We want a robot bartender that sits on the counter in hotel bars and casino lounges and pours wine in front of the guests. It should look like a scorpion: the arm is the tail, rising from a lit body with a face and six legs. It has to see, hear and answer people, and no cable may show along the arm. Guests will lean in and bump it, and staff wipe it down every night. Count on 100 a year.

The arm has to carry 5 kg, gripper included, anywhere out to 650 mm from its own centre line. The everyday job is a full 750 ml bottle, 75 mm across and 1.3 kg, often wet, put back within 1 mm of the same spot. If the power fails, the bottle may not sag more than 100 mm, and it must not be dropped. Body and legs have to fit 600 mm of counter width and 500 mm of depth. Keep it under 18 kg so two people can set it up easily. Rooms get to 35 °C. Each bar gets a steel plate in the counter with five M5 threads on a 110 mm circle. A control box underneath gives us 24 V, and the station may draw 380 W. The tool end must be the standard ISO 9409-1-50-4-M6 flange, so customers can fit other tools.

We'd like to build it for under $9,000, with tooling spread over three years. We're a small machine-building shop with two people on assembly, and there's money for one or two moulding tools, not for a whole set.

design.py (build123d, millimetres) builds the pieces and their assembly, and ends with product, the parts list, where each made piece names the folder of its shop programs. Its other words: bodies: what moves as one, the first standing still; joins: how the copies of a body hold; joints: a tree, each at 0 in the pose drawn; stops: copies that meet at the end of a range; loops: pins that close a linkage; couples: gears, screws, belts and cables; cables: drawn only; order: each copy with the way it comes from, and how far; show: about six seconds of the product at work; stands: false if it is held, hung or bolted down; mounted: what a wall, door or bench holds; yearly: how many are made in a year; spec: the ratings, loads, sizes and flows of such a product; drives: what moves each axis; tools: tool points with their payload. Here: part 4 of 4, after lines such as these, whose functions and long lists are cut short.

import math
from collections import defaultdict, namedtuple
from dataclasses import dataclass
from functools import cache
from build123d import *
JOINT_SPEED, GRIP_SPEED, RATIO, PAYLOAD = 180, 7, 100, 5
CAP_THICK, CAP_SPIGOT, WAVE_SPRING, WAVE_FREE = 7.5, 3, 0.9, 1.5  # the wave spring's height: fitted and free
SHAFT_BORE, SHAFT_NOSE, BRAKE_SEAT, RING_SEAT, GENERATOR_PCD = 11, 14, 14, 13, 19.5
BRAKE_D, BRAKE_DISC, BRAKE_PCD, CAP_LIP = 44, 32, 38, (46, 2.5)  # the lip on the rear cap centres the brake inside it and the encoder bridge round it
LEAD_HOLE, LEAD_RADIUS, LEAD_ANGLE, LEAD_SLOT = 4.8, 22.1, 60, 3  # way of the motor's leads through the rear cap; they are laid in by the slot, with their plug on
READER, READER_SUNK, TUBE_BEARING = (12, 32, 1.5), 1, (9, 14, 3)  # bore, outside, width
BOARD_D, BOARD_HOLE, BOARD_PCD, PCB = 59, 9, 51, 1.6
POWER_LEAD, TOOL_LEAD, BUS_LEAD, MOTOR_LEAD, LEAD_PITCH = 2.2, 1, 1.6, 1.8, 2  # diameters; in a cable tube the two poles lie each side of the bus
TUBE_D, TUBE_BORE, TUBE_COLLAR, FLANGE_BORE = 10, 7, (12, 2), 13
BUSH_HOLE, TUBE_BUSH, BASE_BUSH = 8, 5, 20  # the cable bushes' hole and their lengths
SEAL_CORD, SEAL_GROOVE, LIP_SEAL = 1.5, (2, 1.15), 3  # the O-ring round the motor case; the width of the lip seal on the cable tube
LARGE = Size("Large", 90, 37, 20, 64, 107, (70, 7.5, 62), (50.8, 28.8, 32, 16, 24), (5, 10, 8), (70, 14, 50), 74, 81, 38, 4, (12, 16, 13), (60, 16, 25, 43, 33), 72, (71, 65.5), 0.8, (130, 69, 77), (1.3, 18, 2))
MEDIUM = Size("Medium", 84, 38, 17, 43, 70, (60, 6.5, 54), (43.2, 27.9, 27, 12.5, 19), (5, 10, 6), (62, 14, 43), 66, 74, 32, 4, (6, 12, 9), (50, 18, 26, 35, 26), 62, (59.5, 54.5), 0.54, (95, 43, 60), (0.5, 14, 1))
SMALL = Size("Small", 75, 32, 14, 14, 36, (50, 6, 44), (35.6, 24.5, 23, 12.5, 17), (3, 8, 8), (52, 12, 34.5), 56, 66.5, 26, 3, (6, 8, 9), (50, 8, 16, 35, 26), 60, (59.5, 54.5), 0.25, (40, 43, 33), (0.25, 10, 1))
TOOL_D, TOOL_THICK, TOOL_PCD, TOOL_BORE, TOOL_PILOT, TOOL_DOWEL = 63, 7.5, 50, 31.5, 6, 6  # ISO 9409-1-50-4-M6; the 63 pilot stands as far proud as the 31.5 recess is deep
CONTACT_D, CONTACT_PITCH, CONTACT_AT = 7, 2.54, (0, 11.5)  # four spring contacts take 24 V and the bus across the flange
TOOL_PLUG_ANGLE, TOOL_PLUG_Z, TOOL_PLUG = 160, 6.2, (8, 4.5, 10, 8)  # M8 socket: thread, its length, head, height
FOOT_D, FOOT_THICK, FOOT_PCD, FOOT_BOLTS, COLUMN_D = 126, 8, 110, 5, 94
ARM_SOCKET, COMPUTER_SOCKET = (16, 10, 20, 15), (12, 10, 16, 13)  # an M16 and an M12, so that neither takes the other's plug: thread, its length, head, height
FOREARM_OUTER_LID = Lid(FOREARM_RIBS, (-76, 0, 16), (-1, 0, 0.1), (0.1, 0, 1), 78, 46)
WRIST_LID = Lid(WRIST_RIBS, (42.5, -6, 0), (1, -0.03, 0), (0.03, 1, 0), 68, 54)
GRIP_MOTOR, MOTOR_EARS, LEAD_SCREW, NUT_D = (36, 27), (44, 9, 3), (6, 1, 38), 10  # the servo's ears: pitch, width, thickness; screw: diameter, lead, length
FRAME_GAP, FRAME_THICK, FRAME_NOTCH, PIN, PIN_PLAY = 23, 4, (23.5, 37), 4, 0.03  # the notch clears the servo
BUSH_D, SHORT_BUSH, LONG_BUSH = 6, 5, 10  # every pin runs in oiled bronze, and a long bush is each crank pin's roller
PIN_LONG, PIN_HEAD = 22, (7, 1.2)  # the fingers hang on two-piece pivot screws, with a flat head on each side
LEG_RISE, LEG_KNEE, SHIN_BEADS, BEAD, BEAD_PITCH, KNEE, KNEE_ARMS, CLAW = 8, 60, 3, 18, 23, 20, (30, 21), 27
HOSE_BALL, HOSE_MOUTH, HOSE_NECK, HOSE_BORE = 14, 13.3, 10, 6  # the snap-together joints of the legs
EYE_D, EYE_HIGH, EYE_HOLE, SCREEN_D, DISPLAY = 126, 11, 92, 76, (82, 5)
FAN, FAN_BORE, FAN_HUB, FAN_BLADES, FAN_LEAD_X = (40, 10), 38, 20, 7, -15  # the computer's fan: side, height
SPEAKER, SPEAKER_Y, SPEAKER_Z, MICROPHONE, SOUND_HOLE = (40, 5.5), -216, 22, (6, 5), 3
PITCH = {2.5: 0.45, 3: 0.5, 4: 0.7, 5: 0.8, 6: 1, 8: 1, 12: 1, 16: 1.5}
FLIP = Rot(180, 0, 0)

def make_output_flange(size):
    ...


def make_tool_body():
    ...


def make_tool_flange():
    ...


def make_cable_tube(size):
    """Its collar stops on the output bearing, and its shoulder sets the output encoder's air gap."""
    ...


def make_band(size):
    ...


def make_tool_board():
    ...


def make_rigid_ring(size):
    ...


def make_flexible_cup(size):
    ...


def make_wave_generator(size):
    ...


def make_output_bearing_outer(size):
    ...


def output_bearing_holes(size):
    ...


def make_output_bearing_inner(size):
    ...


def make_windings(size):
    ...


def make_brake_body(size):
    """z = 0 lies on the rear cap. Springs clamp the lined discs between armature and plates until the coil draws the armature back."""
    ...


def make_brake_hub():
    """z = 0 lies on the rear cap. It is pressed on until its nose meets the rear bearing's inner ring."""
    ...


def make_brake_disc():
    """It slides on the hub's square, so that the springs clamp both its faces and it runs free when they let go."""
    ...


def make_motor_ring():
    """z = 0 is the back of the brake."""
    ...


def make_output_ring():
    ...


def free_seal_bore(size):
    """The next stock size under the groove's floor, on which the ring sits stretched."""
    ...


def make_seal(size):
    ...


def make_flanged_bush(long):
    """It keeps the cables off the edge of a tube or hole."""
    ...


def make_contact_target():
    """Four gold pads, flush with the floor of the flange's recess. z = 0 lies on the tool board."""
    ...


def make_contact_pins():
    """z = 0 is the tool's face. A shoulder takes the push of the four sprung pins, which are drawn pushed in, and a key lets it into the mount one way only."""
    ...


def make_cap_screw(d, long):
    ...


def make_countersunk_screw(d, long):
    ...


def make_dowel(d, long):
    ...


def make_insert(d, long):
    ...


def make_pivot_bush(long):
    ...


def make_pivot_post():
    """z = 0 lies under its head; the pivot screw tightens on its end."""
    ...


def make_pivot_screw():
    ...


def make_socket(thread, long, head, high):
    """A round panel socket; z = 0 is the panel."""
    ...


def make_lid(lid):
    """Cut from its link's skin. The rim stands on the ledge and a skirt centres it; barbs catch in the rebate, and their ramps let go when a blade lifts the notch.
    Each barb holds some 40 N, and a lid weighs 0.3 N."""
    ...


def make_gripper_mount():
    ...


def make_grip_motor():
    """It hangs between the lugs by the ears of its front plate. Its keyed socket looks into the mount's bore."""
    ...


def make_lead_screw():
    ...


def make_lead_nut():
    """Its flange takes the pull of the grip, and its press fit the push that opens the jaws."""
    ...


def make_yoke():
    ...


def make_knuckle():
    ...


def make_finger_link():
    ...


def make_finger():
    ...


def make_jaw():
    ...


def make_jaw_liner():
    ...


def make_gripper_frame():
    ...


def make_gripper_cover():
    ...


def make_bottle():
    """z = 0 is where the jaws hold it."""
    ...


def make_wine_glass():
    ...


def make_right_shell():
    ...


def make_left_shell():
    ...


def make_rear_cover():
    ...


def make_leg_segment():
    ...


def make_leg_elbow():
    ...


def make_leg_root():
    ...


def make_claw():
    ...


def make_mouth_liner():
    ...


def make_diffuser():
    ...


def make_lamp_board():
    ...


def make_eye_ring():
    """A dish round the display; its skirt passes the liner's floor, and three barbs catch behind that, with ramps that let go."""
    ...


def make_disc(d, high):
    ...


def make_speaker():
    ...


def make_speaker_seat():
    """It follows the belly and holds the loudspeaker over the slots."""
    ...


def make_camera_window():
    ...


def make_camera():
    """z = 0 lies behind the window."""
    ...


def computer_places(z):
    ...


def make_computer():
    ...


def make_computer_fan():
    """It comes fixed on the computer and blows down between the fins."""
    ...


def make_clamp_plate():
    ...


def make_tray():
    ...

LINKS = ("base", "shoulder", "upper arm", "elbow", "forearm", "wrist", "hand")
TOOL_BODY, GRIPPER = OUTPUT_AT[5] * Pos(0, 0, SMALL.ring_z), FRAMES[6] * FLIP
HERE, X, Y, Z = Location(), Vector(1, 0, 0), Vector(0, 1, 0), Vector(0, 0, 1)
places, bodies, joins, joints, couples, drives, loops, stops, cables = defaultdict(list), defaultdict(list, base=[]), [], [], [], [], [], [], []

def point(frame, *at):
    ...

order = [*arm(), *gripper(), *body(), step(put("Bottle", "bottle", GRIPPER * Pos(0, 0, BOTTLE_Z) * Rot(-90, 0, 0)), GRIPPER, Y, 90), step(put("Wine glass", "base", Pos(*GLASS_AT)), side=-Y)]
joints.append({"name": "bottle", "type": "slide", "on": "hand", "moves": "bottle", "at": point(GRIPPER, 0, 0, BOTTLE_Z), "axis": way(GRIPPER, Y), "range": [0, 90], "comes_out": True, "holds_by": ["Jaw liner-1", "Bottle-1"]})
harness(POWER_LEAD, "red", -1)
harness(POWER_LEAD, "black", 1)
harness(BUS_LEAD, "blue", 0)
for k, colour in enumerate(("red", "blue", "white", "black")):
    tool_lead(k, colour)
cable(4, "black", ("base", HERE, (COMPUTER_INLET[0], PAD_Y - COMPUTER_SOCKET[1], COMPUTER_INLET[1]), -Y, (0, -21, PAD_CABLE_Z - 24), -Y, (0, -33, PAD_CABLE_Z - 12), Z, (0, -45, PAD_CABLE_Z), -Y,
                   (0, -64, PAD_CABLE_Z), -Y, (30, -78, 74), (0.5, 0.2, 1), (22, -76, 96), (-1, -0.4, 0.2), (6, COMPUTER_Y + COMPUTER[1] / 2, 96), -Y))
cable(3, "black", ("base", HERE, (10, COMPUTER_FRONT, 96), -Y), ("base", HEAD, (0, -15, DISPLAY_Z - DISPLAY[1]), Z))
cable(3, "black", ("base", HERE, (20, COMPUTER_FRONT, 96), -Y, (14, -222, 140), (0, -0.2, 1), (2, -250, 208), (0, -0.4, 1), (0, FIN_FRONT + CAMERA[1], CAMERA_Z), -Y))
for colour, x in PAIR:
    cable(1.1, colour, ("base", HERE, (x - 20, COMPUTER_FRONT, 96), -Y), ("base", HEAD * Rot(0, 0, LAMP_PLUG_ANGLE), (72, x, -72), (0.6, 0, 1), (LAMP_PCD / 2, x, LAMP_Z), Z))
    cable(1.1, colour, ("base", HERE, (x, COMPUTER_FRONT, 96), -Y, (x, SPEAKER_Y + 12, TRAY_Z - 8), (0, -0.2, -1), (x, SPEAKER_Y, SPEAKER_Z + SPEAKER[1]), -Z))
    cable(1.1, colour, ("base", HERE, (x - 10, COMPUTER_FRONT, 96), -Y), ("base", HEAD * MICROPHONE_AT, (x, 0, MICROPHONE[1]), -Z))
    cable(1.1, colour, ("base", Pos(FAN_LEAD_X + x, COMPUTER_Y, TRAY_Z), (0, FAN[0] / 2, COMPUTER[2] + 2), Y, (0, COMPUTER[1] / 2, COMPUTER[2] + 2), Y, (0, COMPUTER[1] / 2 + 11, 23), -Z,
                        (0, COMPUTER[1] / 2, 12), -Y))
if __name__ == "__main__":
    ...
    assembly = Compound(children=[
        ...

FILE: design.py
        *[at * make_flexible_cup(SMALL) for at in places["Small flexible cup"]],  # Small flexible cup
        *[at * make_output_bearing_inner(SMALL) for at in places["Small output bearing inner"]],  # Small output bearing inner
        places["Small output flange"][0] * make_output_flange(SMALL),  # Small output flange-1
        *[at * make_cable_tube(SMALL) for at in places["Small cable tube"]],  # Small cable tube
        *[at * make_windings(SMALL) for at in places["Small windings"]],  # Small windings
        *[at * make_seal(SMALL) for at in places["Small seal"]],  # Small seal
        *[at * make_output_bearing_outer(SMALL) for at in places["Small output bearing outer"]],  # Small output bearing outer
        *[at * make_rigid_ring(SMALL) for at in places["Small rigid ring"]],  # Small rigid ring
        *[at * make_band(SMALL) for at in places["Small band"]],  # Small band
        places["Tool body"][0] * make_tool_body(),  # Tool body-1
        places["Wrist lid"][0] * make_lid(WRIST_LID),  # Wrist lid-1
        places["Tool socket"][0] * make_socket(*TOOL_PLUG),  # Tool socket-1
        places["Tool board"][0] * make_tool_board(),  # Tool board-1
        places["Contact target"][0] * make_contact_target(),  # Contact target-1
        places["Contact pins"][0] * make_contact_pins(),  # Contact pins-1
        places["Tool flange"][0] * make_tool_flange(),  # Tool flange-1
        places["Forearm outer lid"][0] * make_lid(FOREARM_OUTER_LID),  # Forearm outer lid-1
        places["Gripper mount"][0] * make_gripper_mount(),  # Gripper mount-1
        places["Gripper motor"][0] * make_grip_motor(),  # Gripper motor-1
        places["Lead screw"][0] * make_lead_screw(),  # Lead screw-1
        places["Yoke"][0] * make_yoke(),  # Yoke-1
        *[at * make_gripper_frame() for at in places["Gripper frame"]],  # Gripper frame
        places["Lead nut"][0] * make_lead_nut(),  # Lead nut-1
        *[at * make_knuckle() for at in places["Knuckle"]],  # Knuckle
        *[at * make_finger() for at in places["Finger"]],  # Finger
        *[at * make_jaw() for at in places["Jaw"]],  # Jaw
        *[at * make_finger_link() for at in places["Finger link"]],  # Finger link
        *[at * make_pivot_bush(SHORT_BUSH) for at in places["Pivot bush 5"]],  # Pivot bush 5
        *[at * make_pivot_bush(LONG_BUSH) for at in places["Pivot bush 10"]],  # Pivot bush 10
        *[at * make_pivot_post() for at in places["Pivot post"]],  # Pivot post
        *[at * make_pivot_screw() for at in places["Pivot screw"]],  # Pivot screw
        *[at * make_jaw_liner() for at in places["Jaw liner"]],  # Jaw liner
        *[at * make_gripper_cover() for at in places["Gripper cover"]],  # Gripper cover
        places["Tray"][0] * make_tray(),  # Tray-1
        places["Mouth liner"][0] * make_mouth_liner(),  # Mouth liner-1
        places["Eye ring"][0] * make_eye_ring(),  # Eye ring-1
        places["Speaker seat"][0] * make_speaker_seat(),  # Speaker seat-1
        places["Left shell"][0] * make_left_shell(),  # Left shell-1
        places["Right shell"][0] * make_right_shell(),  # Right shell-1
        *[at * make_leg_root() for at in places["Leg root"]],  # Leg root
        *[at * make_leg_segment() for at in places["Leg segment"]],  # Leg segment
        *[at * make_leg_elbow() for at in places["Leg elbow"]],  # Leg elbow
        *[at * make_claw() for at in places["Claw"]],  # Claw
        places["Camera window"][0] * make_camera_window(),  # Camera window-1
        places["Camera"][0] * make_camera(),  # Camera-1
        places["Speaker"][0] * make_speaker(),  # Speaker-1
        places["Clamp plate"][0] * make_clamp_plate(),  # Clamp plate-1
        places["Computer"][0] * make_computer(),  # Computer-1
        places["Computer fan"][0] * make_computer_fan(),  # Computer fan-1
        places["Base bush"][0] * make_flanged_bush(BASE_BUSH),  # Base bush-1
        places["Microphone"][0] * make_disc(*MICROPHONE),  # Microphone-1
        places["Diffuser"][0] * make_diffuser(),  # Diffuser-1
        places["Lamp board"][0] * make_lamp_board(),  # Lamp board-1
        places["Display"][0] * make_disc(*DISPLAY),  # Display-1
        places["Rear cover"][0] * make_rear_cover(),  # Rear cover-1
        places["Bottle"][0] * make_bottle(),  # Bottle-1
        places["Wine glass"][0] * make_wine_glass(),  # Wine glass-1
        *[at * make_countersunk_screw(3, 12) for at in places["Countersunk screw M3x12"]],  # Countersunk screw M3x12
        *[at * make_countersunk_screw(4, 12) for at in places["Countersunk screw M4x12"]],  # Countersunk screw M4x12
        *[at * make_dowel(3, 12) for at in places["Dowel 3x12"]],  # Dowel 3x12
        *[at * make_dowel(4, 22) for at in places["Dowel 4x22"]],  # Dowel 4x22
        *[at * make_dowel(4, 30) for at in places["Dowel 4x30"]],  # Dowel 4x30
        places["Dowel 6x12"][0] * make_dowel(6, 12),  # Dowel 6x12-1
        *[at * make_insert(3, 4) for at in places["Insert M3x4"]],  # Insert M3x4
        *[at * make_insert(3, 6) for at in places["Insert M3x6"]],  # Insert M3x6
        *[at * make_insert(4, 8) for at in places["Insert M4x8"]],  # Insert M4x8
        *[at * make_cap_screw(2.5, 10) for at in places["Screw M2.5x10"]],  # Screw M2.5x10
        *[at * make_cap_screw(2.5, 12) for at in places["Screw M2.5x12"]],  # Screw M2.5x12
        *[at * make_cap_screw(2.5, 16) for at in places["Screw M2.5x16"]],  # Screw M2.5x16
        *[at * make_cap_screw(2.5, 20) for at in places["Screw M2.5x20"]],  # Screw M2.5x20
        *[at * make_cap_screw(2.5, 25) for at in places["Screw M2.5x25"]],  # Screw M2.5x25
        *[at * make_cap_screw(2.5, 8) for at in places["Screw M2.5x8"]],  # Screw M2.5x8
        *[at * make_cap_screw(3, 10) for at in places["Screw M3x10"]],  # Screw M3x10
        *[at * make_cap_screw(3, 14) for at in places["Screw M3x14"]],  # Screw M3x14
        *[at * make_cap_screw(3, 16) for at in places["Screw M3x16"]],  # Screw M3x16
        *[at * make_cap_screw(3, 40) for at in places["Screw M3x40"]],  # Screw M3x40
        *[at * make_cap_screw(3, 45) for at in places["Screw M3x45"]],  # Screw M3x45
        *[at * make_cap_screw(3, 6) for at in places["Screw M3x6"]],  # Screw M3x6
        *[at * make_cap_screw(3, 8) for at in places["Screw M3x8"]],  # Screw M3x8
        *[at * make_cap_screw(4, 10) for at in places["Screw M4x10"]],  # Screw M4x10
        *[at * make_cap_screw(4, 12) for at in places["Screw M4x12"]],  # Screw M4x12
        *[at * make_cap_screw(4, 16) for at in places["Screw M4x16"]],  # Screw M4x16
        *[at * make_cap_screw(5, 10) for at in places["Screw M5x10"]],  # Screw M5x10
        *[at * make_cap_screw(6, 10) for at in places["Screw M6x10"]],  # Screw M6x10
    ])


# ================================================================ product
def made(material, finish, *names):
    return {name: {"folder": name.lower().replace(" ", "_"), "material": material, "finish": finish} for name in names}


def bought(name, material, finish, grams, **more):
    return {"bought": name, "material": material, "finish": finish, "grams": grams, **more}


def threads(spots, d, long, male=False):
    return [{"male": male, "d": d, "pitch": PITCH[d], "from": point(spot, 0, 0, 0), "to": point(spot, 0, 0, -long)} for spot in spots]


def weighed(shape, density=7.85):
    return round(shape.volume * density / 1000)


def arm_to(angles, seconds):
    return {"move": {f"J{n}": angle for n, angle in enumerate(angles, 1)}, "seconds": seconds}


def sized_pieces(size):
    (stator_d, stack, _, _, rotor_bore), (outside, wide, _), kind = size.motor, size.bearing, size.name
    gear = f"strain wave reducer, high-torque hollow cup set {size.gear}, {RATIO} to 1, {size.peak} N m repeated peak"
    motor = f"frameless torque motor {stator_d} x {stack}, bore {rotor_bore}, {size.torque} N m, 24 V, with thermistor"
    bearing = f"crossed roller bearing, bolted and sealed, {outside} x {wide}"
    brake = f"spring-applied {'twin' if size.brake[2] == 2 else 'single'} disc brake {size.brake[0]} N m with square hub, for emergency stops, 24 V 6 W to open and 1 W to hold, hollow, {BRAKE_D} x {size.brake[1]}"
    return {
        **made("aluminium 6061-T6", "aluminium", f"{kind} gear case", f"{kind} motor case", f"{kind} output flange", f"{kind} encoder bridge"),
        **made("aluminium 6061-T6", "polished aluminium", f"{kind} band"),
        **made("alloy steel 42CrMo4", "blackened steel", f"{kind} rotor shaft", f"{kind} cable tube"),
        f"{kind} rigid ring": bought(gear, "ductile iron", "steel", weighed(make_rigid_ring(size), 7.1)),
        f"{kind} flexible cup": bought(gear, "alloy steel 42CrMo4", "steel", weighed(make_flexible_cup(size))),
        f"{kind} wave generator": bought(gear, "bearing steel 100Cr6", "steel", weighed(make_wave_generator(size))),
        f"{kind} output bearing outer": bought(bearing, "bearing steel 100Cr6", "steel", weighed(make_output_bearing_outer(size))),
        f"{kind} output bearing inner": bought(bearing, "bearing steel 100Cr6", "steel", weighed(make_output_bearing_inner(size)),
                                               threads=[t for h in output_bearing_holes(size)[:2] for t in threads(h.places, h.d, h.depth)]),
        f"{kind} stator": bought(motor, "electrical steel M270-35A", "steel", size.motor_grams[0]),
        f"{kind} windings": bought(motor, "copper", "copper", size.motor_grams[1]),
        f"{kind} rotor": bought(motor, "steel C45", "nickel", size.motor_grams[2]),
        f"{kind} brake": bought(brake, "mild steel S235", "zinc steel", weighed(make_brake_body(size), 7)),
        f"{kind} brake hub": bought(brake, "steel C45", "blackened steel", weighed(make_brake_hub())),
        f"{kind} brake disc": bought(brake, "steel C45", "blackened steel", weighed(make_brake_disc())),
        f"{kind} seal": {"bought": f"ORING {free_seal_bore(size)}x{SEAL_CORD}"}}


POURING, UPRIGHT, OVER_COUNTER, ON_COUNTER = (0, 0, 0, 0, 0, 0), (0, 0, 0, 0, 0, -120), (62, 41, -11, 40, 63, -125), (62.6, 57.3, -17.9, 38.6, 66.1, -115.8)
ENCODER = "dual magnetic absolute encoder, 19 and 17 bit, with a turn counter that needs no battery, 3.3 V, hollow"
GRIP_DRIVE = (f"brushless servo motor {GRIP_MOTOR[0]} x {GRIP_MOTOR[1]} with planetary gear, absolute encoder and RS-485 driver, 0.3 N m at 420 rpm, 24 V 0.9 A, "
              f"with lead screw Tr{LEAD_SCREW[0]}x{LEAD_SCREW[1]} and nut")
COMPUTER_UNIT = f"embedded AI computer, 8 GB, 70 TOPS, 24 V 15 W, with its fan {FAN[0]} x {FAN[1]} and audio, display and lamp outputs"
PIVOT = f"stainless two-piece pivot screw {PIN} x {PIN_LONG}, M3, flat heads {PIN_HEAD[0]}"
STANDARD = {"Screw": "ISO4762", "Countersunk screw": "ISO10642", "Dowel": "ISO2338", "Insert": "INSERT"}
pieces = {
    **made("aluminium A356", "white paint", *(link.capitalize() for link in LINKS[:6])),
    **made("PA12", "white paint", "Shoulder lid", "Upper arm lower lid", "Upper arm top lid", "Elbow lid", "Forearm inner lid", "Forearm outer lid", "Wrist lid", "Gripper cover", "Rear cover"),
    **made("ABS", "white paint", "Left shell", "Right shell"),
    **made("PA12", "black paint", "Leg root", "Claw", "Mouth liner"),
    **made("PA12", "#d8d6d2 paint", "Eye ring"),
    **made("aluminium 6061-T6", "aluminium", "Large rear cap", "Small rear cap", "Base hub", "Tool flange", "Gripper mount", "Jaw"),
    **made("aluminium 6061-T6", "polished aluminium", "Tool body"),
    **made("aluminium 6061-T6", "black anodised", "Knuckle", "Finger", "Finger link", "Gripper frame", "Yoke"),
    **made("PA12", "white plastic", "Speaker seat"),
    **made("aluminium 5052-H32", "aluminium", "Tray", "Clamp plate"),
    **made("silicone", "#1d5fb0 rubber", "Jaw liner"),
    **made("silicone", "grey rubber", "Thermal pad"),
    **made("acrylic", "#bfe6ff plastic", "Diffuser"),
    **made("acrylic", "#111111 plastic", "Camera window"),
    **made("FR4", "green", "Drive board", "Tool board", "Lamp board"),
    **sized_pieces(LARGE), **sized_pieces(MEDIUM), **sized_pieces(SMALL),
    **{f"{which} bearing {ring}": {"bought": f"BEARING {number}"} for which, number in (("Front", 6805), ("Rear", 6802)) for ring in ("inner", "outer")},  # the sealed 2RS kind
    **{name: {"bought": f"{STANDARD[kind]} {size}", **({"finish": "stainless steel"} if kind == "Countersunk screw" else {})} for name in places for kind, _, size in [name.rpartition(" ")] if kind in STANDARD},
    "Wave spring": bought(f"wave spring washer for a 24 bearing bore, {WAVE_FREE} free, 18 N at {WAVE_SPRING}", "spring steel", "blackened steel", 0.3, flexible=True),
    "Cable bush": bought(f"slit nylon cable bush, bore 4, for a {LEAD_HOLE} hole", "PA6", "black plastic", 0.1),
    "Tube bush": bought(f"nylon cable bush, bore 7, for an 8 hole, {TUBE_BUSH} long", "PA6", "black plastic", 0.1),
    "Base bush": bought(f"nylon cable bush, bore 7, for an 8 hole, {BASE_BUSH} long", "PA6", "black plastic", 0.3),
    "Lip seal": bought(f"rotary shaft seal {TUBE_D} x {SHAFT_NOSE} x {LIP_SEAL}, NBR", "rubber", "black rubber", 0.5),
    "Leg segment": bought(f"jointed hose segment, {HOSE_BALL} ball", "acetal (POM)", "black plastic", weighed(make_leg_segment(), 1.41)),
    "Leg elbow": bought(f"jointed hose elbow, {LEG_KNEE} degrees, {HOSE_BALL} ball", "acetal (POM)", "black plastic", 11),
    **{f"Tube bearing {ring}": bought("miniature ball bearing 679, {} x {} x {}".format(*TUBE_BEARING), "bearing steel 100Cr6", "steel", 0.6) for ring in ("inner", "outer")},
    "Lead grip": bought(f"slit silicone grommet for three wires to {POWER_LEAD}, for a {BOARD_HOLE} hole", "silicone", "black rubber", 0.15),
    "Tool lead grip": bought(f"slit silicone grommet for four wires of {TOOL_LEAD}, for a {BOARD_HOLE} hole", "silicone", "black rubber", 0.15),
    "Tube grip": bought(f"slit silicone plug for four wires of {TOOL_LEAD}, for an {BUSH_HOLE} hole, {TUBE_BUSH} long", "silicone", "black rubber", 0.4),
    "Contact target": bought(f"target block for spring contacts, 4 pads, 24 V 2 A, {CONTACT_D} round", "PBT-GF30", "black plastic", 0.4),
    "Contact pins": bought(f"spring contact block, 4 pins, 24 V 2 A, {CONTACT_D} round, keyed, with side leads and keyed plug", "PBT-GF30", "black plastic", 0.8),
    **{f"Pivot bush {long}": bought(f"sintered bronze bush {PIN} x {BUSH_D} x {long}", "sintered bronze", "bronze", long / 10) for long in (SHORT_BUSH, LONG_BUSH)},
    "Pivot post": bought(PIVOT, "stainless steel 303", "stainless steel", 2, threads=threads([Pos(0, 0, -PIN_LONG) * FLIP], 3, 8)),
    "Pivot screw": bought(PIVOT, "stainless steel 303", "stainless steel", 0.6, threads=threads([HERE], 3, 6, True)),
    "Motor encoder ring": bought(ENCODER, "stainless steel 430", "blackened steel", weighed(make_motor_ring(), 5)),
    "Output encoder ring": bought(ENCODER, "stainless steel 430", "blackened steel", weighed(make_output_ring(), 5)),
    "Encoder reader": bought(ENCODER, "FR4", "green", 3),
    "Base socket": bought("M16 hybrid panel connector, 4 + 3 + PE, 24 V 16 A on the power contacts", "brass C360", "nickel", 30, threads=threads([HERE], *ARM_SOCKET[:2], True)),
    "Computer socket": bought("M12 hybrid panel connector, Y-coded, 24 V 6 A and 100 Mbit Ethernet", "brass C360", "nickel", 18, threads=threads([HERE], *COMPUTER_SOCKET[:2], True)),
    "Tool socket": bought("M8 panel socket, IP67, 8 pin, 24 V 1.5 A", "brass C360", "nickel", 5, threads=threads([HERE], *TOOL_PLUG[:2], True)),
    "Gripper motor": bought(GRIP_DRIVE, "electrical steel M400-50A", "blackened steel", 115),
    "Lead screw": bought(GRIP_DRIVE, "stainless steel 303", "stainless steel", 12),
    "Lead nut": bought(GRIP_DRIVE, "phosphor bronze", "bronze", 7),
    "Computer": bought(COMPUTER_UNIT, "aluminium 6063-T6", "black anodised", 260, threads=threads(computer_places(0), 3, 6)),
    "Computer fan": bought(COMPUTER_UNIT, "PBT-GF30", "black plastic", 14),
    "Display": bought("round TFT display 76 mm, 5 V 1 W", "glass", "#0c1416 plastic", 38),
    "Camera": bought("USB camera module 5 V 1 W, 14 x 16, lens 10", "ABS", "black plastic", 6),
    "Speaker": bought("loudspeaker 40 mm, 8 ohm 2 W", "ABS", "black plastic", 12),
    "Microphone": bought("electret microphone 6 x 5, 3 V", "aluminium 3003-H14", "aluminium", 0.4),
    "Bottle": bought("wine bottle 750 ml", "glass", "#14110f plastic", 500, prop=True),  # empty; a full one weighs 1300
    "Wine glass": bought("wine glass 400 ml", "glass", "clear", 130, prop=True)}

product = {
    "name": "Bartender robot",
    "yearly": 100,
    "pieces": pieces,
    "bodies": dict(bodies),
    "joins": joins,  # every screw of the arm and the gripper is also set with threadlocker
    "joints": joints,
    "loops": loops,
    "couples": couples,
    "stops": stops,
    "drives": drives,
    "tools": [{"on": "Tool flange-1", "at": point(GRIPPER, 0, 0, 0), "payload_kg": PAYLOAD}],
    # Rails. The control box under the counter is left out: it holds the earthed mains supply, the fuses of both rails, the braking resistor, the stop button
    # and the safety relay. On a stop the drives ramp down for 0.5 s; then the relay opens the contactor of the arm's 24 V, and the stop line. That line holds
    # a switch in each brake's lead and enables each gate driver, so the brakes close whatever a turning motor feeds into the rail. If the mains fails they
    # close at once, their coils emptied into a 36 V clamp, and their linings slip. No supply in the robot is above 24 V; no board is tied to a casting.
    #   24 V 16 A    control box > Base socket > red and black 1.5 mm2 ETFE leads, board to board through the cable tubes; RS-485 and the stop line run in the blue cable
    #   24 V 2.8 A   a slow 4 A fuse and a 9 A terminal on J6's board > coiled 0.25 mm2 leads > four-pole 3 A plug > tool board, whose two electronic fuses limit and then reset
    #                themselves: 1.2 A > spring contacts > gripper servo (0.9 A), and 1.7 A > five-pole plug > tool socket (1.5 A); a short at the socket leaves the gripper working
    #   24 V 1 A     a fuse on each drive board: its brake and its converter
    #   3.3 V 0.1 A  that step-down converter, good for 0.6 A, which loses 0.1 W: controller, bus and encoders
    #   24 V 2 A     control box > Computer socket > computer, with Ethernet in the same cable; 5 V 1 A from the computer
    # Each joint: motor from its drive board's bridge (three black 1 mm2 PTFE leads; 12 A rated, 20 A at peak), its thermistor (white), brake between two switches
    # (thin red and black), both encoders on its SPI plug (grey).
    # Display, camera, loudspeaker, microphone, fan and lamp board each have a cable from the computer.
    "cables": cables,
    "order": order,
    "show": [
        {"light": True, "seconds": 0.3}, arm_to(UPRIGHT, 1), arm_to(OVER_COUNTER, 1), arm_to(ON_COUNTER, 0.5),
        {"move": {"grip": 8}, "seconds": 1.2}, {"move": {"grip": 0}, "seconds": 1.2},
        arm_to(OVER_COUNTER, 0.5), arm_to(UPRIGHT, 1), arm_to(POURING, 1)],
    "stands": False,
    "mounted": ["Base-1", "Wine glass-1"],  # the foot is bolted to the counter; the glass only stands on it
    # The mass is an estimate: 13.4 kg of arm, 2.8 of gripper and body.
    "spec": {"grams": 16200, "volts": 24, "watts": 380, "loads": [{"on": "Tool flange-1", "newtons": 10 * PAYLOAD, "way": [0, 0, -1]}],
             "mates": [["Base-1", f"PCD {FOOT_PCD}"], ["Tool flange-1", f"PCD {TOOL_PCD}"]]},
}
